Hand-over after the visit to a water and food laboratory.

They want their titrator to run unattended and need a turntable sample changer beside it. It brings filled beakers in turn to the titrator's electrode and dosing nozzles, rinses these between samples, and keeps the electrode wet afterwards. We expect 150 a year.

- **Samples:** 36 tall 50 mL beakers (38 mm across, 70 high) in one loading, 5 kg in all. Each is stirred by its own magnetic bar while measured, up to 1,500 rpm.
- **Given by the titrator:** one 12 x 120 mm electrode and two 3 mm nozzles, 0.5 kg with leads and tubes. RS-232C on a nine-way D-sub, IEC C14 mains inlet. The storage beaker is 200 mL, 60 mm across.
- **Pace:** out of one beaker, to the rinse and into the next within 35 s, rinsing time not counted.
- **Rinse:** water over the whole immersed length, then air. 10 L of wash water and 10 L of waste, with a warning before one runs dry or the other overflows.
- **Space:** 640 mm wide, 560 deep and 600 high, at every point of its movement. Tanks and air supply may stand beside it or under the bench.
- **Mass:** whole set at most 25 kg, dry.
- **Hands:** people lean on the table's rim or lift by it, 100 N either way. Nothing that moves may press a hand with more than 100 N, and nothing may drop when power fails. One stop key must cut all motion even if the software hangs.
- **Supply:** 100 to 240 V, at most 60 VA at 100 V.
- **Spills:** dilute acids, alkalis and brine. They must run off outside and stay away from the electrics. The table comes off by hand for washing.
- **Short runs:** the operator marks the last beaker at the machine.

We have sheet-metal, machining and assembly shops, and outside suppliers for moulding, casting, printing, coating and electronics.

## Design

**Thirty-six beakers on 640 mm of bench**

I start with the table, because it sets the size of everything. A 42 mm hole gives a 38 mm beaker 2 mm all round. One ring of 36, at a pitch of 45 mm, needs a radius of 45 / (2 sin 5°) = 258 mm. With 40 mm outside that circle the table is 596 mm across, which is deeper than the 560 allowed. Two rings fit: 20 places at a radius of 175 and 16 at 130, on plates of 430. The narrowest web between the rings is 45 - 42 = 3 mm.

The electrode must now reach two rings, a rinse cup and a storage beaker. A slide along the table's radius could do it with about 200 mm of travel, but its rail and a moving cable would hang over open samples. A swinging arm needs only one shaft. With 133 mm of reach and the shaft 251 mm from the table's axis, all four places lie on one arc, at 0, 40, 87 and 111 degrees from storage. The table then turns any beaker to one of two working places, each with a stirrer beneath.

The electrode's head sits at z 321 with the arm down, so its tip is at 201. That is 9 mm above the plate the beaker stands on, which leaves room for the glass and a stirring bar. The rinse cup's rim is at 303, so the arm must rise more than 102 mm. I give it 125, which clears the cup by 23.

**One shaft that lifts and turns**

A swing motor on the lift carriage would add some 0.28 kg and a cable that flexes at every sample. I let one 15 mm stainless shaft both slide and turn, and keep all motors and sensors on the fixed base. A bronze key joins the swing pulley, its sleeve and a long keyway in the shaft. A polymer bush at the top of the column and a short land in the sleeve guide the shaft, 164 mm apart. The 0.5 kg payload at 133 mm makes 0.65 N m, which alone puts about 4 N on each guide.

- **Lift.** Arm, carriage and payload weigh about 1.38 kg, or 13.5 N. A belt lift would drop without power unless braked, so I take a Tr8 x 2 screw, which should lock itself. The motor gives 0.42 N m at 1.7 A. At 0.2 A and 30% efficiency that makes 0.0494 x 0.3 x 2π / 0.002 = 46.6 N at stall, half of it rated. Two bearings in the carriage carry the shaft. An 8 mm rod only stops the carriage from turning.
- **Swing.** Arm and payload have about 0.010 kg m². Reaching 45 deg/s in 0.2 s takes 0.04 N m. A 4:1 belt at 1.2 A gives 1.13 N m at stall. Two 6804 bearings carry the sleeve.
- **Table.** Beakers and plates have about 0.18 kg m². Reaching 30 deg/s in 0.5 s takes 0.19 N m. A 5:1 gearhead and a 6:1 belt at 0.7 A give 4.4 N m at stall, only 21 N at the rim.

A notched disc under the table pulley confirms each place before the arm comes down. For a short run the operator drops a magnet-tipped pin into the hole in line with the last beaker, and a Hall sensor under the deck sees it.

**A hand on the rim**

100 N at a radius of 210 mm is 21 N m. The spindle's two 6002 bearings stand 55 mm apart and take 382 N each. The 15 mm spindle sees 32 x 21,000 / (π x 15³) = 63 MPa; 303 stainless yields near 205.

The lower plate is 3 mm aluminium. When the rim is lifted, the knob's grip alone holds the plate down. With only the knob's 22 mm foot, a strip that wide would see about 590 MPa. A boss of 70 x 6.35 under the knob brings the same sum to about 160 MPa, against a yield near 190. The knob also frees the table for washing, and a coned pilot and a dowel bring it back to the same place.

The upper plate is 1.2 mm thick, and only a strip of 19 mm runs outside the beakers' holes. On six outer spacers, 207 mm apart, 100 N midway would bend that strip to 100 x 207 / 4 / 4.64 = 1,100 MPa. Forty stand 32.5 mm apart and bring the same sum to 175 MPa, against a yield near 205.

Aluminium also settles the mass. Steel decks and a steel lower plate of the same thickness would add about 4.7 kg to a set of 21.7 kg and break the 25 kg limit. The table deck must be non-magnetic anyway, because the stirrers' magnets turn 2.6 mm below it. The thin upper plate is stainless, bare and easy to wipe. The lower plate and boss get clear epoxy powder.

**Water on the electrode, and nowhere else**

Fifteen 1 mm jets point inward and down at z 270 and strike at about the height of a beaker's rim, so water runs over everything that was immersed. At the nozzles' radius of 8.8 mm, neighbouring streams leave 2.7 mm between them, too little for a 3 mm nozzle to stay dry. Twelve jets would leave 3.6 mm. The pump's 0.6 L/min makes 0.85 m/s through 11.8 mm². Ten litres over 36 samples allow 28 s each. Float switches in both tanks give the warnings.

The decks run the full width and lie on foam over ledges in the side panels, so spills drip off outside. Foam tape closes their other edges. At the front, the hose slot in the left lip and the covers' seam would let spills in. A rubber seal, slit to go round the hoses, covers the slot and 5 mm beyond it at the sides and 6 at the front, but at the back only butts against the cup's flange. 1 mm foam tape is squeezed into the 0.7 mm seam. The spindle housing stands 2.5 mm above the deck, and the hub's skirt reaches 0.5 mm below its top.

**Making 150 a year**

No piece repays a mould at this number. Chassis, covers, decks and table are laser-cut, and folded where needed with an inside radius of one thickness. Threads in thin sheet are mostly self-clinching nuts. Lift blocks and arm are milled 6061, with dowels where alignment counts. Shafts and spacers are turned. Cup, ring and cartridge are machined polypropylene. Motors, bearings, belts, pumps, tanks, sensors and the enclosed 24 V supply are bought.

Mains stays in the left rear corner. Motor, sensor and supply leads pass the partition in separate grommets. The electrode's lead only rests in a clip on the arm.

The table drive, the partition with stirrers and supply, and the arm unit are built and set on the bench, then lowered in that order on to pilot pins in the pan. Bulkhead, rear panel, leads, decks, column, cup and covers follow, then arm and table. For service, a side panel slides out once its screws are out; on the left its earth lead must then be unplugged, and on the right the table comes off first.

**Against the hand-over note**

- **36 beakers, 5 kg:** met, with 20 + 16 places. The load bends the lower plate at the hub's edge to 5,400 / 436 = 12 MPa, and the table drive has 2.2 N m rated for the 0.19 needed.
- **Electrode, nozzles, storage beaker, ports:** met, with bores of 12.2 and 4 mm, a 63 mm seat, nine-way D-subs and a C14 inlet.
- **Stirring to 1,500 rpm:** to be tested. The magnets are 16 mm below the beaker, with two aluminium sheets between.
- **35 s:** four strokes of 6.25 s and two swings of 1.6 s make 28 s, about 30 with ramps. To be tested, because the lift must hold 20 mm/s at its low current.
- **Rinse and air:** coverage and drying to be tested. **10 L and warnings:** met, with floats 41 mm above the wash tank's base and 44 mm below the waste tank's mouth, but the waste tank must stand on the floor under the bench, because it fills by gravity.
- **Space:** met, at 575 x 507 mm and 534 high with the arm up. The electrode's lead and tubes aren't drawn, and must be kept within the 66 mm left above the arm.
- **25 kg:** met, at an estimated 21.7.
- **100 N on the rim:** to be tested on the lower plate and the hub's 3.4 mm web, and above the outer spacers. Met by calculation midway between those spacers, at 175 MPa in the upper plate.
- **100 N on a hand:** to be tested; the worst is the arm coming down, by calculation 46.6 + 13.5 = 60 N. A screw more efficient than 30% presses harder: at 50%, a self-locking screw's limit, 0.0494 x 0.5 x 2π / 0.002 + 13.5 = 91 N. At 0.3 A that would be 130 N, so the lift runs at 0.2 A, at some cost in torque.
- **No drop:** to be tested with the payload on a greased screw. The thread's slope, 2 / (π x 7) = 0.09, is below the 0.1 to 0.2 friction of brass on steel, but only just at the low end; if it creeps, the lift needs a brake. The price is that nobody can push the arm up by hand without power. A smooth knob on the lead screw, above the column, frees a caught hand: five turns raise the arm by 10 mm.
- **Stop key:** a latch outside the controller drops the relay that feeds everything moving; to be tested. There is no separate emergency button.
- **60 VA:** pumps and stirrers take 1.35 A at 24 V, or 32 W. At about 85% efficiency and a power factor near 0.6, that alone draws 32 / 0.85 / 0.6 = 63 VA, a miss. Either the supply must have power-factor correction, or the controller must never run pumps and stirrers together; the total with motors is then to be tested. **100 to 240 V:** met by the supply's rating.
- **Spills:** to be tested at the decks' edges, and at the front, on the hoses' seal and the covers' taped seam.
- **Table off by hand:** met, with one knob. **Last beaker marked:** to be tested, because the Hall sensor must see the pin's 5 mm magnet from 8.4 mm away, through the deck.

Two more trade-offs are mine. If only the controller kept the arm from swinging, and the table from turning, while the arm is down, an error could break glass among acids. So on the main board the lift's upper sensor itself blocks both motors' steps until the arm is up. Drain and overflow share one waste hose, and if it blocks, the pump would flood the deck. A capacitive sensor in the cup's wall, 11 mm above the overflow, therefore stops the water pump by itself, some 8 s of pumping below the rim. That spray on the wall doesn't trip it is to be tested.

design.py (build123d, millimetres) builds the pieces and their assembly, and ends with product, the parts list, where each made piece names the folder of its shop programs. Its other words: bodies: what moves as one, the first standing still; joins: how the copies of a body hold; joints: a tree, each at 0 in the pose drawn; stops: copies that meet at the end of a range; loops: pins that close a linkage; couples: gears, screws, belts and cables; cables: drawn only; order: each copy with the way it comes from, and how far; show: about six seconds of the product at work; along: threaded on before the wire is fixed; beside: lies by the product; in_place: wound, tied or threaded where it sits; carries: the load of its use; yearly: how many are made in a year; spec: the ratings, loads, sizes and flows of such a product; drives: what moves each axis; tools: tool points with their payload; unit: two parts of one bought reducer or screw. Part 1 of 5:

FILE: design.py
"""Turntable sample changer for a titrator: a 36-place table, an arm that lifts and swings, a rinse station, an air pump box and two tanks."""

import functools
import math

from build123d import *


UP, DOWN, LEFT, RIGHT, FRONT, BACK = (0, 0, 1), (0, 0, -1), (-1, 0, 0), (1, 0, 0), (0, -1, 0), (0, 1, 0)
STANDING, HANGING = (Align.CENTER, Align.CENTER, Align.MIN), (Align.CENTER, Align.CENTER, Align.MAX)
FLIP = Rot(180, 0, 0)


def place(x, y, z, way=UP):
    """The seat of a screw or fitting; its head points along way."""
    return Plane((x, y, z), x_dir=BACK if way[0] else RIGHT, z_dir=way).location


def polar(r, angle, x=0, y=0):
    return x + r * math.cos(math.radians(angle)), y + r * math.sin(math.radians(angle))


def corners(dx, dy, x=0, y=0):
    return [(x + i * dx / 2, y + j * dy / 2) for i in (-1, 1) for j in (-1, 1)]


def behind(places, depth):
    """The far side of a wall, for a nut."""
    return [p * Pos(0, 0, -depth) * FLIP for p in places]


def belt_centres(pitch, teeth, big, small):
    """Distance between two pulleys under an endless toothed belt."""
    free = pitch * (teeth - (big + small) / 2)
    return (free + math.sqrt(free**2 - 2 * ((big - small) * pitch / math.pi) ** 2)) / 4


# Stock sheet, and holes for ISO metric screws; every bend's inside radius is one thickness
THIN, SHEET, JAW_T, THICK, PLATE_T, DECK_T, BOSS_T, FILM = 1.21, 1.52, 1.9, 2.28, 3.04, 3.42, 6.35, 0.25
CLEAR = {3: 3.4, 4: 4.5}
PITCH = {3: 0.5, 4: 0.7, 6: 1, 8: 1.25}
CLINCH = {3: (4.2, 6.3, 1.5), 4: (5.4, 7.9, 2), 6: (8.7, 11, 4)}  # self-clinching nuts: shank, body, height
WASHER = {3: (7, 3.2, 0.5), 4: (9, 4.3, 0.8), 12: (24, 13, 2.5)}  # ISO 7089: outside, bore, thickness
LARGE_WASHER = {3: (9, 3.2, 0.8)}  # ISO 7093: outside, bore, thickness
STANDOFF_D, STANDOFF_L = 4.2, 8
COUNTERBORE = {3: 6, 4: 8}
DOWEL, DOWEL_L, TIGHT = 4, 12, 0.02  # reamed so much under for a press fit, and over for a slip fit
LEAD_IN, GLUE_GAP, CENTRE_HOLE = 0.5, 0.1, 3
EDGE_BREAK = 0.25  # on the upper plate's holes, and on the cut edges of the large metal blanks, which are brushed while flat

# Base
WIDTH, DEPTH, TOP = 440, 391, 182
FOOT_H, FOOT_SEAT = 25, 7
FLOOR, UNDER_DECK, INNER, SKIRT = FOOT_H + SHEET, TOP - DECK_T, WIDTH / 2 - SHEET, FOOT_H - SHEET
FLAT_HALF = INNER - 2 * SHEET  # where the side bends begin
LEAN, FRONT_SEAM, DECK_SEAM, DECK_FRONT, SEAM = 10, 5, -26, 61, 0.7
BROW = (TOP - SKIRT) * math.tan(math.radians(LEAN))  # how far the top of the front lies back
DECK_GAP, TAPE = 0.7, (1, 3)  # before, behind and between the decks, and the thickness and width of the foam tape that is squeezed into it
TAPE_Z, DECK_R = (UNDER_DECK + TOP - TAPE[1]) / 2, 1
CUP_DECK_X, TABLE_DECK_X = (-WIDTH / 2, DECK_SEAM - DECK_GAP / 2), (DECK_SEAM + DECK_GAP / 2, WIDTH / 2)
# Each side panel folds in under its deck, which is screwed down on to a foam seal on that ledge, so that spills run off outside
SIDE_SEAL, SIDE_SEAL_GAP, LEDGE_W = 2, 1.3, 20  # the seal's thickness, free and squeezed
LEDGE_Z, LEDGE_FRONT, LEDGE_SCREW_X, LEDGE_SCREW_Y = UNDER_DECK - SIDE_SEAL_GAP, DECK_FRONT + 1, WIDTH / 2 - 11.5, (110, 235, 360)
LEDGE_ROOM = (WIDTH / 2 - LEDGE_W - 0.5, LEDGE_Z - 2 * SHEET - 0.5)  # bulkhead and rear panel are notched beyond this x and above this z
FACE = Plane((0, 0, SKIRT), x_dir=RIGHT, z_dir=(0, -math.cos(math.radians(LEAN)), math.sin(math.radians(LEAN))))
TUBE_SLOT = (-111, -60, 42)  # in the left lip: from x, to x, from y
HOSE_SEAL = (-116, -55, 36, 1)  # it covers the slot: from x, to x, from y, thickness
HOSE_WAYS = [(-102, 51, 6), (-88.4, 51.6, 11), (-72.8, 54, 11), (-62.5, 49, 3)]  # x, y and size of the three hoses, and of the cup sensor's lead
FLANGE, EAR, PAN_FRONT = 18, 52, 6
PAN_SIDE = (86, 366, 46)  # upstand: from y, to y, top
BULKHEAD_Y, PARTITION_X, PARTITION_LEDGE = 62, -36, -8
FEET = [place(x, y, FOOT_H) for x, y in corners(380, 250, 0, 225)]
BULKHEAD_SCREWS = [place(x, BULKHEAD_Y + 10, FOOT_H, DOWN) for x in (-195, 0, 195)]
REAR_SCREWS = [place(x, DEPTH - 10, FOOT_H, DOWN) for x in (-195, 0, 195)]
PARTITION_SCREWS = [place(PARTITION_X + 9, y, FOOT_H, DOWN) for y in (110, 230, 345)]
PILOT_PIN, PILOT_HEAD, PILOT_HOLE, PILOT_SLOT = (4, 6), (6, 0.5), 4.2, 2  # two pins in the pan locate each wall and unit, in a hole and a slot or in two open slots
BULKHEAD_PINS, REAR_PINS = [[(x, screws[0].position.Y) for x in (-170, 170)] for screws in (BULKHEAD_SCREWS, REAR_SCREWS)]
PARTITION_PINS = [(PARTITION_SCREWS[0].position.X, y) for y in (130, 325)]
COVER_SCREWS = [place(x, 12, SKIRT, DOWN) for x in (-190, -15, 25, 190)]
EAR_HOLES = [(40, 37), (40, 161)]
SIDE_HOLES = [*EAR_HOLES, (130, 37), (300, 37), (DEPTH - 10, 50), (DEPTH - 10, 160)]
SIDE_SCREWS = [place(s * WIDTH / 2, y, z, (s, 0, 0)) for s in (-1, 1) for y, z in SIDE_HOLES]
LEDGE_HOLES = {side: [(side * LEDGE_SCREW_X, y) for y in LEDGE_SCREW_Y] for side in (-1, 1)}
CUP_DECK_HOLES = [(-122, DECK_FRONT + 10.5), (-185, DEPTH - 10), (DECK_SEAM - 9, DEPTH - 10)]
TABLE_DECK_HOLES = [(DECK_SEAM + 9, DECK_FRONT + 10.5), (DECK_SEAM + 9, 226), (DECK_SEAM + 9, DEPTH - 10), (185, DEPTH - 10)]
DECK_SCREWS = [place(x, y, TOP) for x, y in CUP_DECK_HOLES + TABLE_DECK_HOLES]
DECK_NUTS = [place(x, y, UNDER_DECK - SHEET, DOWN) for x, y in CUP_DECK_HOLES + TABLE_DECK_HOLES]
LEDGE_SCREWS = [place(x, y, TOP) for holes in LEDGE_HOLES.values() for x, y in holes]
LEDGE_NUTS = {side: [place(x, y, LEDGE_Z - SHEET, DOWN) for x, y in holes] for side, holes in LEDGE_HOLES.items()}
GROMMET, GROMMET_LIP = (20, 15, 1.5, 25), 2  # hole, bore, groove, outside
TUBE_GLAND, TUBE_GLAND_NUT = 12, (15, 2.8)  # M12 x 1.5, IP68: it closes on the air tube where this passes the cup deck
GLAND_SEAL, GLAND_SEAL_GAP = (16, TUBE_GLAND, 1.5), 1.2  # its flat seal: outside, bore, thickness; and as squeezed
MOTOR_WAY, SENSOR_WAY, SUPPLY_WAY, AIR_WAY = (145, 60), (185, 60), (212, 100), (-98, 154)  # three by y and z in the partition; x and y in the deck
PUMP_WAY, PANEL_WAY, WASH_WAY = (-193, 55), (40, 60), (-147, 36)  # x and z in the bulkhead; x and y in the floor
PARTITION_GROMMETS = [place(PARTITION_X, y, z, RIGHT) for y, z in (MOTOR_WAY, SENSOR_WAY, SUPPLY_WAY)]
BULKHEAD_GROMMETS = [place(x, BULKHEAD_Y, z, FRONT) for x, z in (PUMP_WAY, PANEL_WAY)]
FLOOR_GROMMET = place(*WASH_WAY, FLOOR)
EARTH_STUDS = {(-160, 358): [0], (-190, 285): [90, 180, 0, 45]}  # the cord's earth alone, then the bonding leads, by their terminals' angles
TERMINAL_T, TERMINAL_L, LOCK_WASHER_T, TAB_L = 0.8, 17, 0.5, 10
EARTH_TABS = [place(-207, DEPTH - SHEET, 60, FRONT), place(-INNER, 225, 70, RIGHT), place(-180, 235, UNDER_DECK, DOWN)]  # rear panel, left side, cup deck

# Front panel, measured up the leaning face
BAND, BAND_HALF, BAND_R = (19, 71), 207, 5
KEYPAD, KEY_FILM = (170, 40), 0.3  # one soft membrane closes the cover; a key is where it shows through the keypad's sheet
KEY_GAP = 0.3  # from the caps up to the membrane, which adds under 1 N to a switch's 1.6, and holds none closed, with a cap 0.55 too low or too high
KEYS_AT, KEY, ARROW, START, KEY_PLAY = (114.5, 45), 12, 10, 11, 0.8
KEY_STEP, KEY_ROW = 17, 8.5
SQUARE_KEYS = [(i * KEY_STEP, j * KEY_ROW) for i, j in ((-3, 1), (-2, 1), (-3, -1), (-2, -1), (2, 1), (3, 1), (2, -1))]
ARROW_KEYS = [(0, 9), (0, -9), (-KEY_STEP, 0), (KEY_STEP, 0)]
START_KEY = (3 * KEY_STEP, -KEY_ROW)
WINDOW_AT, WINDOW, PANE, PANE_T, BEZEL = (114.5, 104), (71, 23), (74, 26), 1.5, (78, 30)
BADGE_AT, BADGE = (178.5, 130.5), (57, 24)
DISPLAY_HOLES, DISPLAY_BEZEL, DISPLAY_STUD_L = corners(93, 55, *WINDOW_AT), 9.5, 10  # backlit 2004 module, 98 x 60
PANEL_BOARD, BOARD_T, STUD_L = (142, 54), 1.6, 8
PANEL_HOLES = [(x, y) for x in (-66, -17, 66) for y in (-22, 22)]
PANEL_PLUGS, DISPLAY_PINS = {"main": (25, -20), "display": (25, 20)}, (-20, 27.5)
KEYS = FACE.location * Pos(*KEYS_AT, -SHEET - STUD_L)
DISPLAY = FACE.location * Pos(*WINDOW_AT, -SHEET - DISPLAY_STUD_L)
DISPLAY_STUDS = [FACE.location * place(x, y, -SHEET, DOWN) for x, y in DISPLAY_HOLES]
PANEL_STUDS = [KEYS * place(x, y, STUD_L, DOWN) for x, y in PANEL_HOLES]

# Supply, main board and rear ports; all mains lies in the left rear corner, clear of the table
SUPPLY = place(PARTITION_X - SHEET, 293, 81, LEFT)  # its terminal strip opens to the rear, with room for the crimps and the bends of their wires
SUPPLY_SIZE, SUPPLY_HOLES = (129, 97, 30), corners(105, 77)
SUPPLY_THREAD = 2  # a screw that enters its base deeper can touch live parts
STRIP_STEP, STRIP_PITCH, STRIP_BARRIER, STRIP_THREAD = (14, 12), 9.5, (1.2, 6), 7  # the step: long, and height of its floor; a barrier: thick and high
TERMINALS = [place(SUPPLY_SIZE[0] / 2 - STRIP_STEP[0] / 2, STRIP_PITCH * k, STRIP_STEP[1]) for k in range(-2, 3)]  # live, neutral, earth, minus, plus
MAIN_AT, MAIN_BOARD = (80, 157), (160, 110)
MAIN_Z = FOOT_H + STANDOFF_L
MAIN_HOLES = [(x, y) for x in (-75, 0, 75) for y in (-50, 50)]
MAIN_PLUGS = {"swing motor": (-73, -36), "lift motor": (-73, -21), "water pump": (-73, -8), "lift low": (-73, 4), "lift high": (-73, 15.5), "swing home": (-73, 27), "swing ring": (-73, 38.5),
              "table motor": (-58, 48), "outer stirrer": (-42, 48), "inner stirrer": (-27, 48), "outer pin": (-13, 48), "inner pin": (13, 48), "table home": (26, 48), "rear": (52, 48),
              "panel": (-30, -48), "cup level": (-50, -48), "supply": (72, -30)}
INLET = place(-170, DEPTH, 125, BACK)
INLET_CUT, INLET_SCREWS = (47.5, 27.5), [(0, -20), (0, 20)]  # IEC 60320 C14 with switch and fuse
INLET_FLANGE, INLET_TABS = 3, [(14, -6), (14, 6), (-17, 0)]  # switched live and neutral, earth
REAR_BOARD, PORT_DEPTH = (170, 36), 6
PORTS = Plane((64, DEPTH - SHEET, 140), x_dir=LEFT, z_dir=BACK).location
PORT_X, PORT_SCREWS, PORT_CUT = [44 * (k - 1.5) for k in range(4)], (-12.5, 12.5), (20.5, 11.4)  # nine-way D-sub mounted from behind, IEC 60807-3
REAR_PLUGS = {"main": (-45, -13), "wash level": (60, -13), "waste level": (45, -13), "propeller": (30, -13), "air pump": (15, -13)}
REAR_LEAD = ["GND", "WASH_LEVEL", "WASTE_LEVEL", "RXD0", "TXD0", "RXD1", "TXD1", "AIR_OUT", "PROPELLER_OUT", "VALVE_OUT", "SWITCHED", "+24V", "GND"]
ROUND_PORTS = [place(30 * k, DEPTH - SHEET, 85, BACK) for k in range(4)]  # two GX12 for the levels, two GX16 for what takes power
GX12 = dict(thread=12, pins=2, circle=5.4, pin=1, front=9.5, flange=(15, 2), rear=6.5, back=10, inside=9.6, nut=14, ring=15, body=13, length=34)
GX16 = dict(thread=16, pins=3, circle=7.6, pin=2, front=11.5, flange=(19, 2.5), rear=7.5, back=12, inside=13.2, nut=18, ring=19, body=17, length=39)  # for cords to 7 mm
ROUND_SIZES, PLUG_SEAT, PLUG_RING, SOCKET_NUT_H = [GX12, GX12, GX16, GX16], 1, 3.5, 2
AIR_PORT = place(-90, DEPTH, 140, BACK)
VENT, VENT_STEP = (4, 50), 10
FLOOR_VENTS, REAR_VENTS = {MAIN_AT: 10, (-100, 320): 6}, {(155, 80): 8, (-110, 66): 6}  # rows of slots, for the main board and for the supply
HOOD = [(DEPTH, TOP), (DEPTH, 162), (DEPTH + 9, 154)]  # y and z of the drip hood over the rear ports
HOOD_SCREWS = [place(x, DEPTH + THIN, 168, BACK) for x in (-205, -70, 70, 205)]

# Table
TABLE_X, TABLE_Y, TABLE_POSE = 135, 290, -1.5
DRIVE = Pos(TABLE_X, TABLE_Y)
TABLE = DRIVE * Rot(0, 0, TABLE_POSE)
PLATE_D, TABLE_TOP, SPACER_L, SPACER_D, EYE = 430, 213, 20, 6, 110
TABLE_SEAT = TABLE_TOP - THIN - SPACER_L - PLATE_T
BOSS_D, BOSS_HOLES = 70, [polar(28, 30 + 120 * k) for k in range(3)]  # it spreads the knob's grip, so that the rim bears 100 N up or down
KNOB_SEAT = TABLE_SEAT + PLATE_T + BOSS_T
RINGS = [(175, 95, 20, 9), (130, 70, 16, 4)]  # radius of beakers, radius of pin holes, places, first angle
BEAKER_HOLE, PIN_HOLE, PIN_MOUTH = 42, 9.5, 11  # 50 mL tall beakers; the lower pin holes are countersunk
PIN_PLACES = [polar(radius, first + 360 * k / places) for _, radius, places, first in RINGS for k in range(places)]
SPACERS = [polar(r, 360 * k / count) for r, count in ((104, 6), (207, 40)) for k in range(count)]  # so many at the rim that the thin upper plate bears 100 N between them
TRIM, TRIM_GRIP = (210.5, 217, 5.4), 0.1  # inner radius, outer radius, height
PIN_AT, PIN_D, PIN_TOP, PIN_STEP, PIN_TIP = polar(RINGS[1][1], RINGS[1][3]), 11, 247, 233, 186
PIN_SHANK, PIN_GROOVE = PIN_HOLE - 0.4, (10, 0.9)
PIN_MAGNET, PIN_POINT = (5, 5), (6.5, 3.5)  # the point: across its tip, long
KNOB_D, KNOB_Z, KNOB_DOME, KNOB_THREAD = 48, (203, 214), 2.5, (KNOB_SEAT, 207)

# Table drive
DRIVE_Z, DRIVE_X, DRIVE_HALF, DRIVE_FOOT = 104, (-12, 180), 72, 22
DRIVE_SCREWS = [place(x, TABLE_Y + s * (DRIVE_HALF - 13), FOOT_H, DOWN) for x in (10, 160) for s in (-1, 1)]
DRIVE_PINS = [(x, DRIVE_SCREWS[0].position.Y) for x in (30, 140)]
SPINDLE_BEARING = (15, 32, 9, 20.4)  # 6002: bore, outside, width, inner ring
SPINDLE_BEARING_Z = (DRIVE_Z + 4, 163)
SPINDLE_SHOULDER, SPINDLE_HEAD, PILOT_D, SPINDLE_END, STUD_TOP = 19.5, 30, 12, DRIVE_Z - 35, 206
HOUSING_D, HOUSING_FLANGE, HOUSING_SPIGOT, HOUSING_THROAT, COLLAR_TOP = 42, (66, 6), 40, 28, TOP + 2.5
COLLAR_SEAL, COLLAR_ROOM = (56, HOUSING_D - 1, 1.5), 2  # outside, bore, thickness; room in the deck round the collar
HOUSING_SCREWS = [place(*polar(27, 45 + 90 * k), DRIVE_Z + HOUSING_FLANGE[1]) for k in range(4)]
HOUSING_CLIP = (33.7, 1.2, 1.3, 5.4)  # DIN 472: groove, ring, groove's width, lug
PILOT_PLAY, SPINDLE_CHAMFER, END_THREAD, STUD_THREAD, SPIGOT_L = 0.03, 0.7, (12, 1, 10.4, 2), (8, 1.25, 6.2, 2.5), 2  # threads: size, pitch, relief's root and width
HUB_D, HUB_RECESS, HUB_LOW, HUB_SEAT = 90, 70, TOP + 2, TABLE_SEAT - 3.4
HUB_SCREWS = [place(*polar(11.5, 120 * k), TABLE_SEAT) for k in range(3)]
HUB_DOWEL = (0, 40)
HTD = dict(pitch=3, width=9, back=0.8, land=0.38, depth=1.15, root=2.2, tip=1, flange=1.2, face=10.3)  # HTD 3M
TABLE_TEETH = (150, 120, 20)  # belt, table pulley, motor pulley
TABLE_CENTRES, TABLE_HUB_L = belt_centres(HTD["pitch"], *TABLE_TEETH), 7.5
PULLEY_TOP = DRIVE_Z - 3
TABLE_FACE = HTD["face"] + 2 * HTD["flange"]
PULLEY_LOW = PULLEY_TOP - TABLE_HUB_L - TABLE_FACE
SPINDLE_SEAT, BEARING_GAP = SPINDLE_BEARING_Z[1] + SPINDLE_BEARING[2], SPINDLE_BEARING_Z[1] - SPINDLE_BEARING_Z[0] - SPINDLE_BEARING[2]
OUTER_SPACER_D, SPACER_BORE = SPINDLE_BEARING[1] - 0.1, SPINDLE_BEARING[0] + 0.1
JOURNAL_END, HEAD_LOW = PULLEY_LOW + 0.5, HUB_SEAT - 6
PILOT_TOP, PILOT_CONE = 195.5, 2.5  # a cone from the stud to the pilot centres the table before it reaches the dowel
TABLE_KEY, TABLE_KEY_Z = (5, 16, 4.5), (PULLEY_TOP + PULLEY_LOW) / 2  # DIN 6885: width, length, radius of the keyway's floor
TABLE_BELT = DRIVE * Rot(0, 0, 180)
TABLE_MOTOR = TABLE_BELT * Pos(TABLE_CENTRES, 0, DRIVE_Z + THICK) * FLIP
NEMA17 = dict(side=42.3, length=40, holes=31, pilot=22, pilot_h=2, shaft=5, reach=24, torque=0.42, amps=1.7)
GEARHEAD = dict(d=36, length=28, holes=[polar(14, 45 + 90 * k) for k in range(4)], pilot=22, pilot_h=2, shaft=8, reach=24, ratio=5, efficiency=0.9)  # planetary, on a NEMA 17
SHAFT_FLAT = 0.5
SLIDE, SLIDE_HOLES, SLIDE_EYE, SLIDE_WINDOW = (68, 74), corners(42, 58), (38, 6), 36  # the motor's slide; a spring balance hooks in its eye to tension the belt
TENSION, TAKE_UP = 6, 1.5  # a motor's travel in its slots, and what is left of it with the belt taut
SLOTS = Pos(TAKE_UP - TENSION / 2, 0)
TABLE_PINION_HUB, SWING_PINION_HUB = (18, TABLE_HUB_L, 23, 5), (16, 7, 16, 5)  # across, long, the flanges, length of the two set screws
DISC_D, DISC_EYE, DISC_HOLES = 129, 30, [polar(22, 120 * k) for k in range(3)]
PLACE_NOTCH, HOME_NOTCH, NOTCH_DEPTH, HOME_AT = 1.6, 7, 6, -80  # a narrow notch stands in the sensor whenever a beaker is at its station (four pairs run together); the wide one is home
SLOT_SENSOR = dict(length=28, width=6.4, base=2.5, high=9.5, towers=11.5, slot=3.5, holes=(-10.5, 10.5))
TABLE_SENSOR_HIGH = 14
TABLE_SENSOR = Plane((TABLE_X, TABLE_Y - DRIVE_HALF - SLOT_SENSOR["base"], PULLEY_LOW - THIN / 2), x_dir=UP, z_dir=BACK).location

# Column and arm; the arm's sizes run outward from its shaft
SHAFT_X, SHAFT_Y, SHAFT_D, LIFT, REACH, PARK, SWING = -109, 230, 15, 125, 133, -114.5, (-2, 113)
UNIT = Pos(SHAFT_X, SHAFT_Y)
ARM = UNIT * Rot(0, 0, PARK)
COLUMN_X, COLUMN_FRONT, COLUMN_TOP, COLUMN_HOLE = (-55, 21), -38, 359, 19.5
COLUMN_SEAL, COLUMN_FOOT = (3, 1.5), TOP + 2  # foam, thick and so far beyond the column, which is pressed into it
ARM_W, ARM_Z, ARM_TAIL, LAP, DROP = 22, (383, 401), -15, (27, 50), (76, 84, 92)
LAP_Z, HEEL_Z, SHAFT_TOP = sum(ARM_Z) / 2, 371, ARM_Z[1] - 3
LAP_RELIEF = 0.3  # the hub's tongue ends short, so that the half lap butts only at its upper shoulder
SCREW_SPAN, SINK = 13, 3.2
LAP_SCREWS = [place(40.5, s * SCREW_SPAN / 2, ARM_Z[1] - SINK) for s in (-1, 1)]
DROP_SCREWS = [place(DROP[2] - SINK, s * SCREW_SPAN / 2, z, RIGHT) for s in (-1, 1) for z in (378, 393.5)]
HOLDER_W, HOLDER_Z = 36, (316, 334)
HOLDER_MID = sum(HOLDER_Z) / 2
HOLDER_SCREWS = [place(DROP[0] + SINK, s * SCREW_SPAN / 2, HOLDER_MID, LEFT) for s in (-1, 1)]
CARTRIDGE_D, CARTRIDGE_PLAY, CARTRIDGE_FLANGE, CARTRIDGE_LOW = 26, 0.2, (30, 2), 311
DROP_THREAD, HOLDER_THREAD = 7, 13.5
CARTRIDGE_BORES = [(-3, 0, 12.2, 15.1), (8, -3.7, 4, 6.2), (8, 3.7, 4, 6.2)]  # x, y, bore, seat of its O-ring: a 12 mm electrode and two 3 mm nozzles
HEAD_SEAT = (16.5, 321)  # the head of a 12 x 120 electrode (DIN 19263) lies here, with its tip 8 above the beaker's floor
RETAINER_T, RETAINER_HOLES, RETAINER_THREAD, O_RING_ROOM = 3, [(3, -9.5), (3, 9.5)], 8, 1.3
CARTRIDGE_FOOT = CARTRIDGE_LOW + RETAINER_T
CLIP_L, CLIP_BASE = 17, 1.6
CLAMP_PLATE, CLAMP_AT, THUMB_L = (17, 28), 101, 10
INSERT_D, INSERT_SINK, THUMB_WAYS = 5, 0.3, (FRONT, RIGHT)  # a thumb screw at the holder's side, and one at its tip
INDEX_SLOT = (4.2, 7, 11.4)  # the tip's thumb screw goes into it, and turns the nozzles to their jets: width, length, radius of its floor
CARTRIDGE_INSERTS, CARTRIDGE_SCREWS = [[place(REACH + r * way[0], r * way[1], HOLDER_MID, way) for r, way in zip(radii, THUMB_WAYS)]
                                       for radii in ([HOLDER_W / 2 - INSERT_SINK] * 2, [(CARTRIDGE_D - CARTRIDGE_PLAY) / 2 + THUMB_L, INDEX_SLOT[2] + THUMB_L])]

# Lift and swing, about the arm shaft
FRAME_X, FRAME_Y, FRAME_TOP = (-52, 18), (27, 37), 356
BLOCK_FRONT, BLOCK_R = -34, 3
MOTOR_PLATE_Z, BEARING_BLOCK_Z, CARRIAGE_Z, TOP_BLOCK_Z = (132, 140), (172, 188), (200, 215), (346, 355)
MOTOR_PLATE_X, MOTOR_PLATE_FRONT = (-56, 58), -118
LEVELS = [sum(z) / 2 for z in (MOTOR_PLATE_Z, BEARING_BLOCK_Z, TOP_BLOCK_Z)]
FRAME_SCREW_GRIP, FRAME_THREAD, CAP_THREAD, POST_THREAD, SPACER_THREAD = 5, 8.5, 6, 10, 6.5
FRAME_SCREWS = [[place(x, FRAME_Y[0] + FRAME_SCREW_GRIP, z, BACK) for x in (-45, 12)] for z in LEVELS]
FRAME_DOWELS = [[place(x, FRAME_Y[0] + DOWEL_L / 2, z, BACK) for x in (-38, 5.5)] for z in LEVELS]
FRAME_FOOT_SCREWS, FRAME_PINS = [place(x, sum(FRAME_Y) / 2, FOOT_H, DOWN) for x in (-35, 1)], [(x, sum(FRAME_Y) / 2) for x in (-47, 13)]
COLUMN_SCREWS, COLUMN_SLOT = [place(-25, FRAME_Y[1] + THIN, z, BACK) for z in (200, 330)], 2
POSTS, POST_D = [(-47, -109), (45, -109)], 12
LEAD_SCREW, LEAD_L, LEAD, LEAD_CLEAR = (-33, -19), 238, 2, 10  # Tr8 x 2
LIFT_KNOB = (20, COLUMN_TOP + 1, COLUMN_TOP + 13)  # across, from z, to z; it raises the arm by hand, to free a caught hand without power
LIFT_KNOB_SCREW = place(-LIFT_KNOB[0] / 2, 0, COLUMN_TOP + 6, LEFT)
NUT_HOLES, NUT_BARREL, NUT_FLANGE = [polar(8, 45 + 90 * k, *LEAD_SCREW) for k in range(4)], 10.2, 3.5
NUT_ROOM, NUT_THREAD = NUT_BARREL + 0.6, 8  # the nut finds its place on the screw, and is then screwed fast under the carriage
GUIDE, GUIDE_D, LEAD_WAY = (-36, 7), 8, (-28, 21, 7)
GUIDE_SLOT = (2, GUIDE_D + 0.2)  # span and width; the rod only stops the carriage from turning
CARRIAGE_SLOT = Pos(*GUIDE) * Rot(0, 0, math.degrees(math.atan2(GUIDE[1], GUIDE[0])))
GUIDE_SET_SCREWS = [place(GUIDE[0] - GUIDE_D / 2 - 10, GUIDE[1], z, LEFT) for z in LEVELS[1:]]
STOP_D, STOP_T, WIPER_T, SOFT_GRIP = 14, 6, 2.5, 0.6
STOP_LEVELS = [BEARING_BLOCK_Z[1], BEARING_BLOCK_Z[1] + STOP_T, TOP_BLOCK_Z[0] - STOP_T]  # two rubber rings under the carriage, and one over it
SMALL_BUSH, SHAFT_BUSH = (8, 10, 10, 15), (15, 17, 12, 23)  # bore, outside, length, flange
SLEEVE_BEARING, CARRIAGE_BEARING = (20, 32, 7, 23.8), (15, 24, 5, 17.9)  # 6804, 6802
SLEEVE_CLIP, SHAFT_CLIP = (19, 1.2, 1.3, 4), (14.3, 1, 1.1, 3.6)  # DIN 471: groove, ring, groove's width, lug
SLEEVE_SEAT, CARRIAGE_SEAT = BEARING_BLOCK_Z[1] - 2 * SLEEVE_BEARING[2], CARRIAGE_Z[1] - 2 * CARRIAGE_BEARING[2]
SLEEVE_Z, SLEEVE_COLLAR, SLEEVE_THROAT, CARRIAGE_THROAT = (146.5, 191.5), (23.5, 3), 29, 22.4
SLEEVE_LAND, SLEEVE_RELIEF = 12, SHAFT_D + 0.4  # only a short land guides the shaft, so that it can line up with the top bush
SLEEVE_CAP_HOLES, CARRIAGE_CAP_HOLES = [polar(21.5, a) for a in (90, 270)], [polar(16.5, a) for a in (150, 330)]
CARRIAGE_X, CARRIAGE_Y = (-48, 18.5), (-33, 15)
LIFT_FLAG_X, LIFT_FLAG_H, LIFT_FLAG_TIP, LIFT_TRIP = 2, 12, 23.5, 3  # the last: a sensor trips so far before its stop
LIFT_FLAG_SCREWS = [place(x, CARRIAGE_Y[1] + THIN, sum(CARRIAGE_Z) / 2, BACK) for x in (-27, -20)]
LIFT_SENSORS = [place(LIFT_FLAG_X, FRAME_Y[0], z, FRONT) for z in (
    (sum(CARRIAGE_Z) - LIFT_FLAG_H) / 2 + LIFT_TRIP, (sum(CARRIAGE_Z) + LIFT_FLAG_H) / 2 + LIFT - LIFT_TRIP)]
SHAFT_LOW, KEYWAY_TOP, KEYWAY_FLOOR = 31, 176, 4.8
SHAFT_WAY = SHAFT_D + 2
SHAFT_PLAY, SHAFT_CHAMFER, FLAT = 0.04, 0.8, (0.8, 8)  # the flat's depth and length
ARM_SET_SCREW = place(0, SHAFT_D / 2 - FLAT[0] + 4, LAP_Z, BACK)
TAIL_SET_SCREW = place(FLAT[0] - SHAFT_D / 2 - 8, 0, LAP_Z, LEFT)  # it takes a hand's push on the arm
SWING_KEY, SWING_KEY_Z = (6, 12, 5, 12.7), (158, 170)  # width, length, radii of its inner face and of its back, in the pulley's DIN 6885 keyway
GT2 = dict(pitch=2, width=6, back=0.38, land=0.25, depth=0.7, root=1.35, tip=0.6, flange=1, face=7)
SWING_TEETH, SWING_HUB = (140, 80, 20), (30, 12)
SWING_CENTRES = belt_centres(GT2["pitch"], *SWING_TEETH)
SWING_BELT = Rot(0, 0, 259)
SWING_PULLEY_TOP = SLEEVE_SEAT - SLEEVE_COLLAR[1]
SWING_FLAG_Z = SWING_PULLEY_TOP - SWING_HUB[1]
SWING_PULLEY_LOW = SWING_FLAG_Z - GT2["face"] - 2 * GT2["flange"]
SWING_MOTOR = SWING_BELT * Pos(SWING_CENTRES, 0, MOTOR_PLATE_Z[0])
SWING_FLAG_R, SWING_FLAG_W, SWING_FLAG_LOW, SWING_FLAG_POSE = 42, 6, MOTOR_PLATE_Z[1] + 3.5, -65
SWING_FLAG_HOLES = [(0, -19), (0, 19)]
SWING_PULLEY_TAPS = [Rot(0, 0, PARK - SWING_FLAG_POSE) * place(x, y, 0, DOWN) for x, y in SWING_FLAG_HOLES]
STOP_LUG, STOP_PIN, STOP_R, OVERRUN = (37, 14), 8, 33, 3  # the flag's lug meets the pin or the frame so many degrees past the range
SWING_STOP = polar(STOP_R, SWING_FLAG_POSE + SWING[0] - OVERRUN - math.degrees(math.asin((STOP_LUG[1] - SWING_FLAG_W / 2 + STOP_PIN / 2) / STOP_R)))


def station(radius):
    """The arm's direction when the electrode stands over a ring of beakers."""
    apart = math.hypot(TABLE_X - SHAFT_X, TABLE_Y - SHAFT_Y)
    return math.degrees(math.atan2(TABLE_Y - SHAFT_Y, TABLE_X - SHAFT_X) - math.acos((apart**2 + REACH**2 - radius**2) / (2 * apart * REACH)))


# One sensor sees the flag from the parked arm to its stop, so home always lies clockwise; the other sees it over the outer ring
SWING_SENSORS = [Rot(0, 0, SWING_FLAG_POSE + swing) * Pos(SWING_FLAG_R, 0, MOTOR_PLATE_Z[1]) for swing in (SWING[0] / 2, station(RINGS[0][0]) - PARK)]

# Rinse station
RINSE = -74.2  # the arm's direction over the rinse cup
CUP_X, CUP_Y = polar(REACH, RINSE, SHAFT_X, SHAFT_Y)
CUP = Pos(CUP_X, CUP_Y)
CUP_D, CUP_BORE, CUP_FLOOR, CUP_SPLIT, CUP_TOP, CUP_SPIGOT = 80, 46, 197, 263.5, 303, 70
GASKET_T, GASKET_SQUEEZE, LAND_D = 1.5, 0.3, 64
RING_LOW = CUP_SPLIT + GASKET_T - GASKET_SQUEEZE
CUP_FLANGE, CUP_FLANGE_HOLES = (88, 82, 5), corners(78, 71)
CUP_SCREW_HOLES = [polar(34.5, 30 + 60 * k) for k in range(6)]
CHANNEL, JET_D, JET_DIP, JET_Z = (25.5, 30.5, 15), 1, 25, 270  # inner radius, outer radius, depth
JET_COUNT = 15  # so close that no 3 mm nozzle fits between two streams; the two beside the first point straight at the nozzles
JETS = [RINSE + 360 * k / JET_COUNT for k in range(JET_COUNT)]


def cup_port(angle, z):
    return Plane((*polar(CUP_D / 2, angle), z), x_dir=DOWN, z_dir=(*polar(1, angle), 0)).location


DRAIN, OVERFLOW, SHOWER, AIR = cup_port(270, 202), cup_port(262, 242), cup_port(232, 274), cup_port(120, 293)
CUP_LEVEL, CUP_SENSOR = cup_port(300, 253), (12, 50, 15)  # M12 x 1: across, long, and how deep it goes into the wall
SMALL_FITTING, LARGE_FITTING = (6, 3, 10, 4.5), (10, 6.5, 14, 8.5)  # thread, bore, body, barb
# The four elbows have ISO 7-1 taper threads R 1/8, in ports Rp 1/8. They seal on their taped flanks, anywhere within the last turn, and their shoulders never reach the wall.
PIPE_THREAD, SHOULDER_GAP = (9.728, 0.907), 1.5  # across and pitch; from the wall to the shoulder
COLLAR_AT, COLLAR_H, TUBE_SOCKET, RING_THREAD = 12, 2, (6.1, 2), 11.5  # the push-in elbows' socket for 6 mm tube: bore, and where it ends
PORT_THREAD, ELBOW_THREAD, BARB_L, POT_NIPPLE, TANK_NIPPLE = 10, 7, 12, 18, (10, 6.5, 14, 13)
STORAGE = Pos(*polar(REACH, PARK, SHAFT_X, SHAFT_Y), TOP)
STORAGE_SIZE, STORAGE_LIP, STORAGE_BORE = (71, 74, 48), 21, 63  # two jaws for the 200 mL beaker
STORAGE_JAWS, STORAGE_HOLES = [STORAGE * Rot(0, 0, angle) for angle in (0, 180)], [(-29, -25), (29, -25)]
POT_AT, POT_D, POT_H, POT_ROOM, POT_ROOM_Z, POT_PORTS = (-72, 33), 36, 40, 28, (14, 28), [(-8.5, 0), (8.5, 0)]
WASTE_THREAD, WASTE_DROP, WASTE_TAIL, WASTE_TURN = 20, -15, 30, -22  # M20 x 1.5
WATER_PUMP = place(-160, BULKHEAD_Y, 95, FRONT)
WATER_MOUNT, AIR_MOUNT, MOUNT_STUD, MOUNT_THREAD = 10, 15, 10, 4  # rubber mounts, as high as wide, with M4 studs or holes
PUMP_FOOT, WATER_FOOT, WATER_HOLES, WATER_HEAD, WATER_AXIS = 2.5, (60, 50), corners(48, 40), 12, 16
WATER_OUTLET = place(WATER_HEAD, 15, WATER_AXIS, BACK)

# Stirrers and end pin sensors
STIRRERS = [polar(REACH, station(ring[0]), SHAFT_X, SHAFT_Y) for ring in RINGS]
WORK_ANGLES = [math.degrees(math.atan2(y - TABLE_Y, x - TABLE_X)) for x, y in STIRRERS]
PIN_SENSORS = [polar(ring[1], angle + 360 / ring[2], TABLE_X, TABLE_Y) for ring, angle in zip(RINGS, WORK_ANGLES)]
OUTER_INDEX, INNER_INDEX = [(angle - TABLE_POSE - ring[3]) % (360 / ring[2]) + turn for ring, angle, turn in zip(RINGS, WORK_ANGLES, (90, 180))]
PIN_SENSOR_L, PIN_SENSOR_TOP = 36, UNDER_DECK - 1
BRACKET_Z, BRACKET_END, BRACKET_Y, BRACKET_LEG = 158, 108, (136, 256), 24
BRACKET_SCREWS = [place(PARTITION_X + THICK, y, BRACKET_Z - 15, RIGHT) for y in (144, 196, 248)]
STIRRER_MOTOR = dict(d=28, length=30, pilot=10, shaft=4, reach=16, holes=[(0, -9.5), (0, 9.5)])
ROTOR_D, ROTOR_HUB, ROTOR_Z, MAGNET, MAGNETS = 42, 12, (161.5, 168, 176), (15, 5), [(-11, 0), (11, 0)]  # one north up, one south up
ROTOR_SET_SCREW = place(0, ROTOR_HUB / 2, 164.5, BACK)

# Pump box and tanks
BOX = Pos(380, -29, 6) * Rot(0, 0, -3.5)
BOX_W, BOX_D, BOX_H, BOX_UPSTAND = 160, 255, 100, 18
BOX_SCREWS = [place(s * BOX_W / 2, y, 9, (s, 0, 0)) for s in (-1, 1) for y in (13, BOX_D - 13)]
BOX_FEET = [place(x, y, 0) for x, y in corners(106, BOX_D - 44, 0, BOX_D / 2)]
BOX_INTAKE, BOX_OUTLET, BOX_CORD = place(-52, 0, 20, FRONT), place(50, BOX_D, 70, BACK), place(20, BOX_D, 25, BACK)
GLAND_THREAD, GLAND_NUT = (16, 1.5, 8), (22, 5)  # M16 for cords of 4.5 to 10
GLANDS = {12: (15, 22, 16.8, 17, 6), 16: (19, 25, 21.3, 20, 7.2)}  # flats, height, the cap across and its top, bore as tightened
SUB_PLUG_L, LINK_PLUG_L = 47, 36  # from the mating face to the end of the boot
AIR_PUMP, AIR_FOOT, AIR_HOLES = Pos(0, 140, SHEET), (90, 110), corners(76, 96)
AIR_MOUNT_ENDS = [place(0, 0, 0, DOWN), place(0, 0, AIR_MOUNT)]
AIR_BARBS = [place(s * 27, -25, 64, (s, 0, 0)) for s in (-1, 1)]
TANKS = [Pos(429, 275), Pos(581, 275)]
TANK_W, TANK_R, TANK_WALL, TANK_HANDLE = 145, 22, 2, (85, 200, 321)  # the handle: from y, to y, top
TANK_ROWS = [(0, 286, 30), (65, 288, 34), (130, 302, 44), (195, 320, 52), (260, 322, 54)]  # y, height, radius of the shoulders
NECK_Y, NECK_D, NECK_TOP, CAP_D, CAP_LOW = 50, 54, 307, 62, 291
TANK_DISC, TANK_BOSS, FLOAT_AT, TANK_PORT = (51, 3), (44, 4), (-11, 0), (9, 0)
DISC_TOP, FLOAT_STUB, TANK_VENT = TANK_DISC[1] + TANK_BOSS[1], 5, (0, 15)
NECKS = [tank * Pos(0, NECK_Y, NECK_TOP) for tank in TANKS]


def block(x0, x1, y0, y1, z0, z1, mode=Mode.ADD):
    with Locations((x0, y0, z0)):
        Box(x1 - x0, y1 - y0, z1 - z0, align=Align.MIN, mode=mode)


def disc(d, z0, z1, at=(0, 0), mode=Mode.ADD):
    with Locations((*at, z0)):
        Cylinder(d / 2, z1 - z0, align=STANDING, mode=mode)


def drill(places, d, depth, start=0):
    """Holes that go in against each place's z, from start below it."""
    with Locations(*[p * Pos(0, 0, -start) for p in places]):
        Cylinder(d / 2, depth, align=HANGING, mode=Mode.SUBTRACT)


def tap(places, d, depth, start=0):
    """Blind threads, drilled three pitches deeper."""
    drill(places, d, depth, start)
    drill(places, d - PITCH[d], depth + 3 * PITCH[d], start)


def countersink(places, d, depth):
    """For ISO 10642 heads."""
    drill(places, CLEAR[d], depth)
    with Locations(*places):
        Cone(0, 1.12 * d, 1.12 * d, align=HANGING, mode=Mode.SUBTRACT)


def on(z, points, way=UP):
    return [place(x, y, z, way) for x, y in points]


def rims(part, d, *heights):
    """The circular edges of one diameter at these heights."""
    return [e for e in part.edges().filter_by(GeomType.CIRCLE) if abs(2 * e.radius - d) < 1e-3 and any(abs(e.arc_center.Z - z) < 1e-3 for z in heights)]


def rounded(x0, x1, y0, y1, r):
    with BuildSketch(mode=Mode.PRIVATE) as outline:
        with Locations(((x0 + x1) / 2, (y0 + y1) / 2)):
            RectangleRounded(x1 - x0, y1 - y0, r)
    return outline.sketch


def fold(plane, points, t, start, end):
    """Folded sheet: one face runs through the points, the metal lies on their left, and it reaches from start to end along the plane's normal."""
    line = [Vector(*p) for p in points]
    lefts = [Vector(a.Y - b.Y, b.X - a.X).normalized() for a, b in zip(line, line[1:])]
    other = [p + (m + n) * t / (1 + m.dot(n)) for p, m, n in zip(line, [lefts[0], *lefts], [*lefts, lefts[-1]])]
    with BuildSketch(plane.offset(start), mode=Mode.PRIVATE) as section:
        Polygon(*line, *other[::-1], align=None)
        for k in range(1, len(line) - 1):
            outer, inner = (line[k], other[k]) if lefts[k - 1].cross(lefts[k]).Z > 0 else (other[k], line[k])
            fillet(section.vertices().sort_by_distance(inner)[0], t)
            fillet(section.vertices().sort_by_distance(outer)[0], 2 * t)
    extrude(section.sketch, amount=end - start, dir=plane.z_dir)


def sensor_screws(at):
    return [at * Pos(x, 0, SLOT_SENSOR["base"]) for x in SLOT_SENSOR["holes"]]


TABLE_SENSOR_SCREWS = [TABLE_SENSOR * place(x, 0, 0, DOWN) for x in SLOT_SENSOR["holes"]]
LIFT_SENSOR_SCREWS = [p for at in LIFT_SENSORS for p in sensor_screws(at)]
SWING_SENSOR_SCREWS = [p for at in SWING_SENSORS for p in sensor_screws(at)]
GEARHEAD_SCREWS = [TABLE_MOTOR * p for p in on(THICK, GEARHEAD["holes"])]
SLIDE_SEATS = [TABLE_MOTOR * p for p in on(0, SLIDE_HOLES, DOWN)]
PILOT_PINS = on(FOOT_H, BULKHEAD_PINS + REAR_PINS + PARTITION_PINS + DRIVE_PINS) + [UNIT * p for p in on(FOOT_H, FRAME_PINS)]
LIFT_MOTOR_HOLES = corners(NEMA17["holes"], NEMA17["holes"], *LEAD_SCREW)
SWING_MOTOR_SEATS = [SWING_MOTOR * Pos(x, y, MOTOR_PLATE_Z[1] - MOTOR_PLATE_Z[0]) for x, y in corners(NEMA17["holes"], NEMA17["holes"])]
UNIT_FOOT_SCREWS = [UNIT * p for p in FRAME_FOOT_SCREWS + on(FOOT_H, POSTS, DOWN)]
SUPPLY_SEATS = [SUPPLY * p for p in on(-SHEET, SUPPLY_HOLES, DOWN)]
WATER_MOUNTS = [WATER_PUMP * p for p in on(0, WATER_HOLES)]
AIR_MOUNTS = [AIR_PUMP * p for p in on(0, AIR_HOLES)]
INLET_SEATS = [INLET * p for p in on(0, INLET_SCREWS)]
MAIN_POSTS = [(MAIN_AT[0] + x, MAIN_AT[1] + y) for x, y in MAIN_HOLES]
CUP_FLANGE_SCREWS = [CUP * p for p in on(TOP + CUP_FLANGE[2], CUP_FLANGE_HOLES)]
STORAGE_SCREWS = [jaw * p for jaw in STORAGE_JAWS for p in on(-DECK_T, STORAGE_HOLES, DOWN)]
STIRRER_SCREWS = [place(x + u, y + v, BRACKET_Z) for x, y in STIRRERS for u, v in STIRRER_MOTOR["holes"]]
JACK_POSTS = [PORTS * Pos(x + u, 0, SHEET) for x in PORT_X for u in PORT_SCREWS]
ACROSS = Plane((0, 0, 0), x_dir=RIGHT, z_dir=FRONT)  # sections in x and z; its normal is -y


# Chassis and covers


def vents(rows):
    with BuildSketch(mode=Mode.PRIVATE) as slots:
        for at, count in rows.items():
            with Locations(at), GridLocations(VENT_STEP, 0, count, 1):
                SlotOverall(VENT[1], VENT[0], rotation=90)
    return slots.sketch


def pilot_holes(pins, t):
    """In a foot: a hole for the first pin, and a slot in line with it for the second."""
    (x, y), (u, v) = pins
    with BuildSketch(Plane.XY.offset(FLOOR), mode=Mode.PRIVATE) as holes:
        with Locations((x, y)):
            Circle(PILOT_HOLE / 2)
        with Locations((u, v)):
            SlotCenterToCenter(PILOT_SLOT, PILOT_HOLE, rotation=math.degrees(math.atan2(v - y, u - x)))
    extrude(holes.sketch, amount=t, mode=Mode.SUBTRACT)


def pilot_notches(pins, edge):
    """In a foot that slides on to its pins: slots with a flared mouth, open to the edge at this y."""
    with BuildSketch(Plane.XY.offset(FLOOR), mode=Mode.PRIVATE) as notches:
        for x, y in pins:
            SlotCenterPoint((x, edge), (x, y), PILOT_HOLE)
        with Locations(*[(x, edge) for x, _ in pins]):
            RegularPolygon(PILOT_HOLE / 2 + 1.5, 4)
    extrude(notches.sketch, amount=SHEET, mode=Mode.SUBTRACT)


def ledge_notches():
    for side in (-1, 1):
        block(*sorted((side * LEDGE_ROOM[0], side * WIDTH / 2)), 0, DEPTH, LEDGE_ROOM[1], TOP, Mode.SUBTRACT)

def make_pan():
    with BuildPart() as pan:
        block(-FLAT_HALF, FLAT_HALF, PAN_FRONT, DEPTH, FOOT_H, FLOOR)
        fold(ACROSS, [(-INNER, PAN_SIDE[2]), (-INNER, FOOT_H), (INNER, FOOT_H), (INNER, PAN_SIDE[2])], SHEET, -PAN_SIDE[1], -PAN_SIDE[0])
        drill(BULKHEAD_SCREWS + REAR_SCREWS + PARTITION_SCREWS, CLEAR[3], SHEET)
        drill(DRIVE_SCREWS + UNIT_FOOT_SCREWS, CLEAR[4], SHEET)
        drill(COVER_SCREWS + SIDE_SCREWS, CLINCH[3][0], SHEET, SHEET)
        drill(FEET, CLINCH[6][0], SHEET, -SHEET)
        drill(on(FLOOR, MAIN_POSTS), STANDOFF_D, SHEET)
        drill(on(FLOOR, EARTH_STUDS), 4, SHEET)
        drill([FLOOR_GROMMET], GROMMET[0], SHEET)
        drill(on(FLOOR, [POT_AT]), WASTE_THREAD + 0.5, SHEET)
        drill(PILOT_PINS, PILOT_PIN[0], SHEET, -SHEET)
        extrude(Pos(0, 0, FOOT_H) * vents(FLOOR_VENTS), amount=SHEET, mode=Mode.SUBTRACT)
    return pan.part


def make_bulkhead():
    with BuildPart() as wall:
        back = BULKHEAD_Y + FLANGE
        fold(Plane.YZ, [(back, UNDER_DECK), (BULKHEAD_Y, UNDER_DECK), (BULKHEAD_Y, FLOOR), (back, FLOOR)], SHEET, -INNER + 0.3, INNER - 0.3)
        ledge_notches()
        drill(BULKHEAD_SCREWS, CLINCH[3][0], SHEET, SHEET)
        drill(DECK_NUTS, CLINCH[4][0], SHEET)
        drill(BULKHEAD_GROMMETS, GROMMET[0], SHEET)
        drill(WATER_MOUNTS, CLEAR[4], SHEET)
        pilot_notches(BULKHEAD_PINS, back)
    return wall.part


def make_partition():
    with BuildPart() as wall:
        x = PARTITION_X - SHEET
        fold(ACROSS, [(PARTITION_LEDGE, UNDER_DECK), (x, UNDER_DECK), (x, FLOOR), (x + FLANGE, FLOOR)], SHEET, FLANGE + 1 - DEPTH, -BULKHEAD_Y - FLANGE - 1)
        block(x, PARTITION_X, BULKHEAD_Y + SHEET + 0.5, DEPTH - SHEET - 0.5, FLOOR + 6, UNDER_DECK - 8)
        drill(PARTITION_SCREWS, CLINCH[3][0], SHEET, SHEET)
        drill(DECK_NUTS, CLINCH[4][0], SHEET)
        drill(PARTITION_GROMMETS, GROMMET[0], SHEET)
        drill(BRACKET_SCREWS, CLINCH[3][0], SHEET, THICK)
        drill(SUPPLY_SEATS, CLEAR[3], SHEET)
        pilot_holes(PARTITION_PINS, SHEET)
    return wall.part


def make_rear_panel():
    with BuildPart() as panel:
        edge = DEPTH - FLANGE
        fold(Plane.YZ, [(edge, FLOOR), (DEPTH, FLOOR), (DEPTH, UNDER_DECK), (edge, UNDER_DECK)], SHEET, -FLAT_HALF, FLAT_HALF)
        fold(Plane.XY, [(INNER, edge), (INNER, DEPTH), (-INNER, DEPTH), (-INNER, edge)], SHEET, FLOOR + 2 * SHEET, UNDER_DECK - 2 * SHEET)
        ledge_notches()
        drill(REAR_SCREWS + SIDE_SCREWS, CLINCH[3][0], SHEET, SHEET)
        drill(DECK_NUTS, CLINCH[4][0], SHEET)
        drill(HOOD_SCREWS, CLINCH[3][0], SHEET, THIN)
        for at, size in zip(ROUND_PORTS, ROUND_SIZES):
            drill([at], size["thread"] + 0.2, SHEET, -SHEET)
        drill([AIR_PORT], 10.2, SHEET)
        drill(INLET_SEATS, CLINCH[3][0], SHEET)
        with BuildSketch(Plane(INLET)):
            RectangleRounded(*INLET_CUT, 2)
        with BuildSketch(Plane(PORTS * Pos(0, 0, SHEET))):
            with Locations(*[(x, 0) for x in PORT_X]):
                RectangleRounded(*PORT_CUT, 2.5)
                SlotCenterToCenter(PORT_SCREWS[1] - PORT_SCREWS[0], CLEAR[3])
        extrude(amount=-SHEET, mode=Mode.SUBTRACT)
        extrude(ACROSS.offset(-DEPTH) * vents(REAR_VENTS), amount=SHEET, mode=Mode.SUBTRACT)
        pilot_notches(REAR_PINS, edge)
    return panel.part


def make_drip_hood():
    with BuildPart() as hood:
        fold(Plane.YZ, HOOD, THIN, -WIDTH / 2, WIDTH / 2)
        drill(HOOD_SCREWS, CLEAR[3], THIN)
    return hood.part


def make_side_panel():
    """The left one: it stands flush with the front cover's lip, and behind that folds in under the deck."""
    lip, wall, bend = DECK_FRONT - DECK_GAP, -WIDTH / 2, LEDGE_Z - 2 * SHEET
    with BuildPart() as panel:
        with BuildSketch(Plane.YZ.offset(wall)) as outline:
            Polygon((0, SKIRT), (DEPTH, SKIRT), (DEPTH, bend), (lip, bend), (lip, TOP), (BROW, TOP), align=None)
            fillet([v for v in outline.vertices() if v.X < lip - 1 or v.Y < FOOT_H], 2 * SHEET)
        extrude(amount=SHEET)
        fold(ACROSS, [(wall + LEDGE_W, LEDGE_Z), (wall, LEDGE_Z), (wall, bend - SHEET)], SHEET, -DEPTH, -LEDGE_FRONT)
        drill(SIDE_SCREWS, CLEAR[3], SHEET)
        drill(LEDGE_NUTS[-1], CLINCH[4][0], SHEET)
    return panel.part


def make_right_side_panel():
    with BuildPart() as panel:
        mirror(make_side_panel(), about=Plane.YZ)
    return panel.part


def make_side_seal():
    half = WIDTH / 2 - 2 * SHEET - LEDGE_SCREW_X
    with BuildPart() as seal:
        block(-half, half, DECK_FRONT, DEPTH, 0, SIDE_SEAL)
        drill(on(SIDE_SEAL, [(0, y) for y in LEDGE_SCREW_Y]), CLEAR[4], SIDE_SEAL)
    return seal.part


def front_cover(side):
    """Leaning face with a lip on top, a flange under the pan, and an ear for the side panel."""
    seam, lip, wall = FRONT_SEAM + side * SEAM / 2, DECK_FRONT - DECK_GAP, side * INNER
    low, high = 5, math.hypot(BROW, TOP - SKIRT) - 5
    fold(Plane.YZ, [(lip, TOP), (BROW, TOP), (0, SKIRT), (FLANGE, SKIRT)], SHEET, *sorted((seam, side * FLAT_HALF)))
    block(*sorted((seam, wall - side * 0.2)), BROW + 4 * SHEET, lip, TOP - SHEET, TOP)
    fold(Plane(FACE.origin, x_dir=RIGHT, z_dir=FACE.y_dir), [(wall - side * 6, 0), (wall, 0), (wall, 6)][::side], SHEET, low, high)
    foot, head = (FACE.from_local_coords((0, s, -6)) for s in (low, high))
    with BuildSketch(Plane.YZ.offset(wall), mode=Mode.PRIVATE) as ear:
        Polygon((foot.Y, foot.Z), (EAR, foot.Z), (EAR, head.Z), (head.Y, head.Z), align=None)
    extrude(ear.sketch, amount=SHEET, dir=(-side, 0, 0))
    drill(COVER_SCREWS, CLEAR[3], SHEET)
    drill(SIDE_SCREWS, CLINCH[3][0], SHEET, SHEET)


def make_left_cover():
    with BuildPart() as cover:
        front_cover(-1)
        extrude(Pos(0, 0, TOP) * rounded(*TUBE_SLOT, DECK_FRONT + 10, 2), amount=-SHEET, mode=Mode.SUBTRACT)
    return cover.part


def key_holes(play, mode):
    """The twelve keys' outlines, about the keypad's middle."""
    with Locations(*SQUARE_KEYS):
        RectangleRounded(KEY + play, KEY + play, 2 + play / 2, mode=mode)
    with Locations(*ARROW_KEYS):
        Circle((ARROW + play) / 2, mode=mode)
    with Locations(START_KEY):
        Circle((START + play) / 2, mode=mode)


def make_right_cover():
    with BuildPart() as cover:
        front_cover(1)
        with BuildSketch(FACE):
            with Locations(KEYS_AT):
                key_holes(KEY_PLAY + 0.6, Mode.ADD)
            with Locations(WINDOW_AT):
                RectangleRounded(*PANE, 1.5)
        extrude(amount=-SHEET, mode=Mode.SUBTRACT)
    return cover.part


def band(side):
    seam, end = FRONT_SEAM + side * SEAM / 2, side * BAND_HALF
    with BuildSketch(mode=Mode.PRIVATE) as outline:
        Polygon(*[(seam, BAND[0]), (end, BAND[0]), (end, BAND[1]), (seam, BAND[1])][::side], align=None)
        fillet([v for v in outline.vertices() if abs(v.X - end) < 1], BAND_R)
    return outline.sketch


def make_left_overlay():
    with BuildPart() as overlay:
        extrude(band(-1), amount=FILM)
    return overlay.part


def make_right_overlay():
    with BuildPart() as overlay:
        extrude(band(1), amount=FILM)
        with Locations(KEYS_AT):
            Box(KEYPAD[0] + 0.2, KEYPAD[1] + 0.2, FILM, align=STANDING, mode=Mode.SUBTRACT)
    return overlay.part
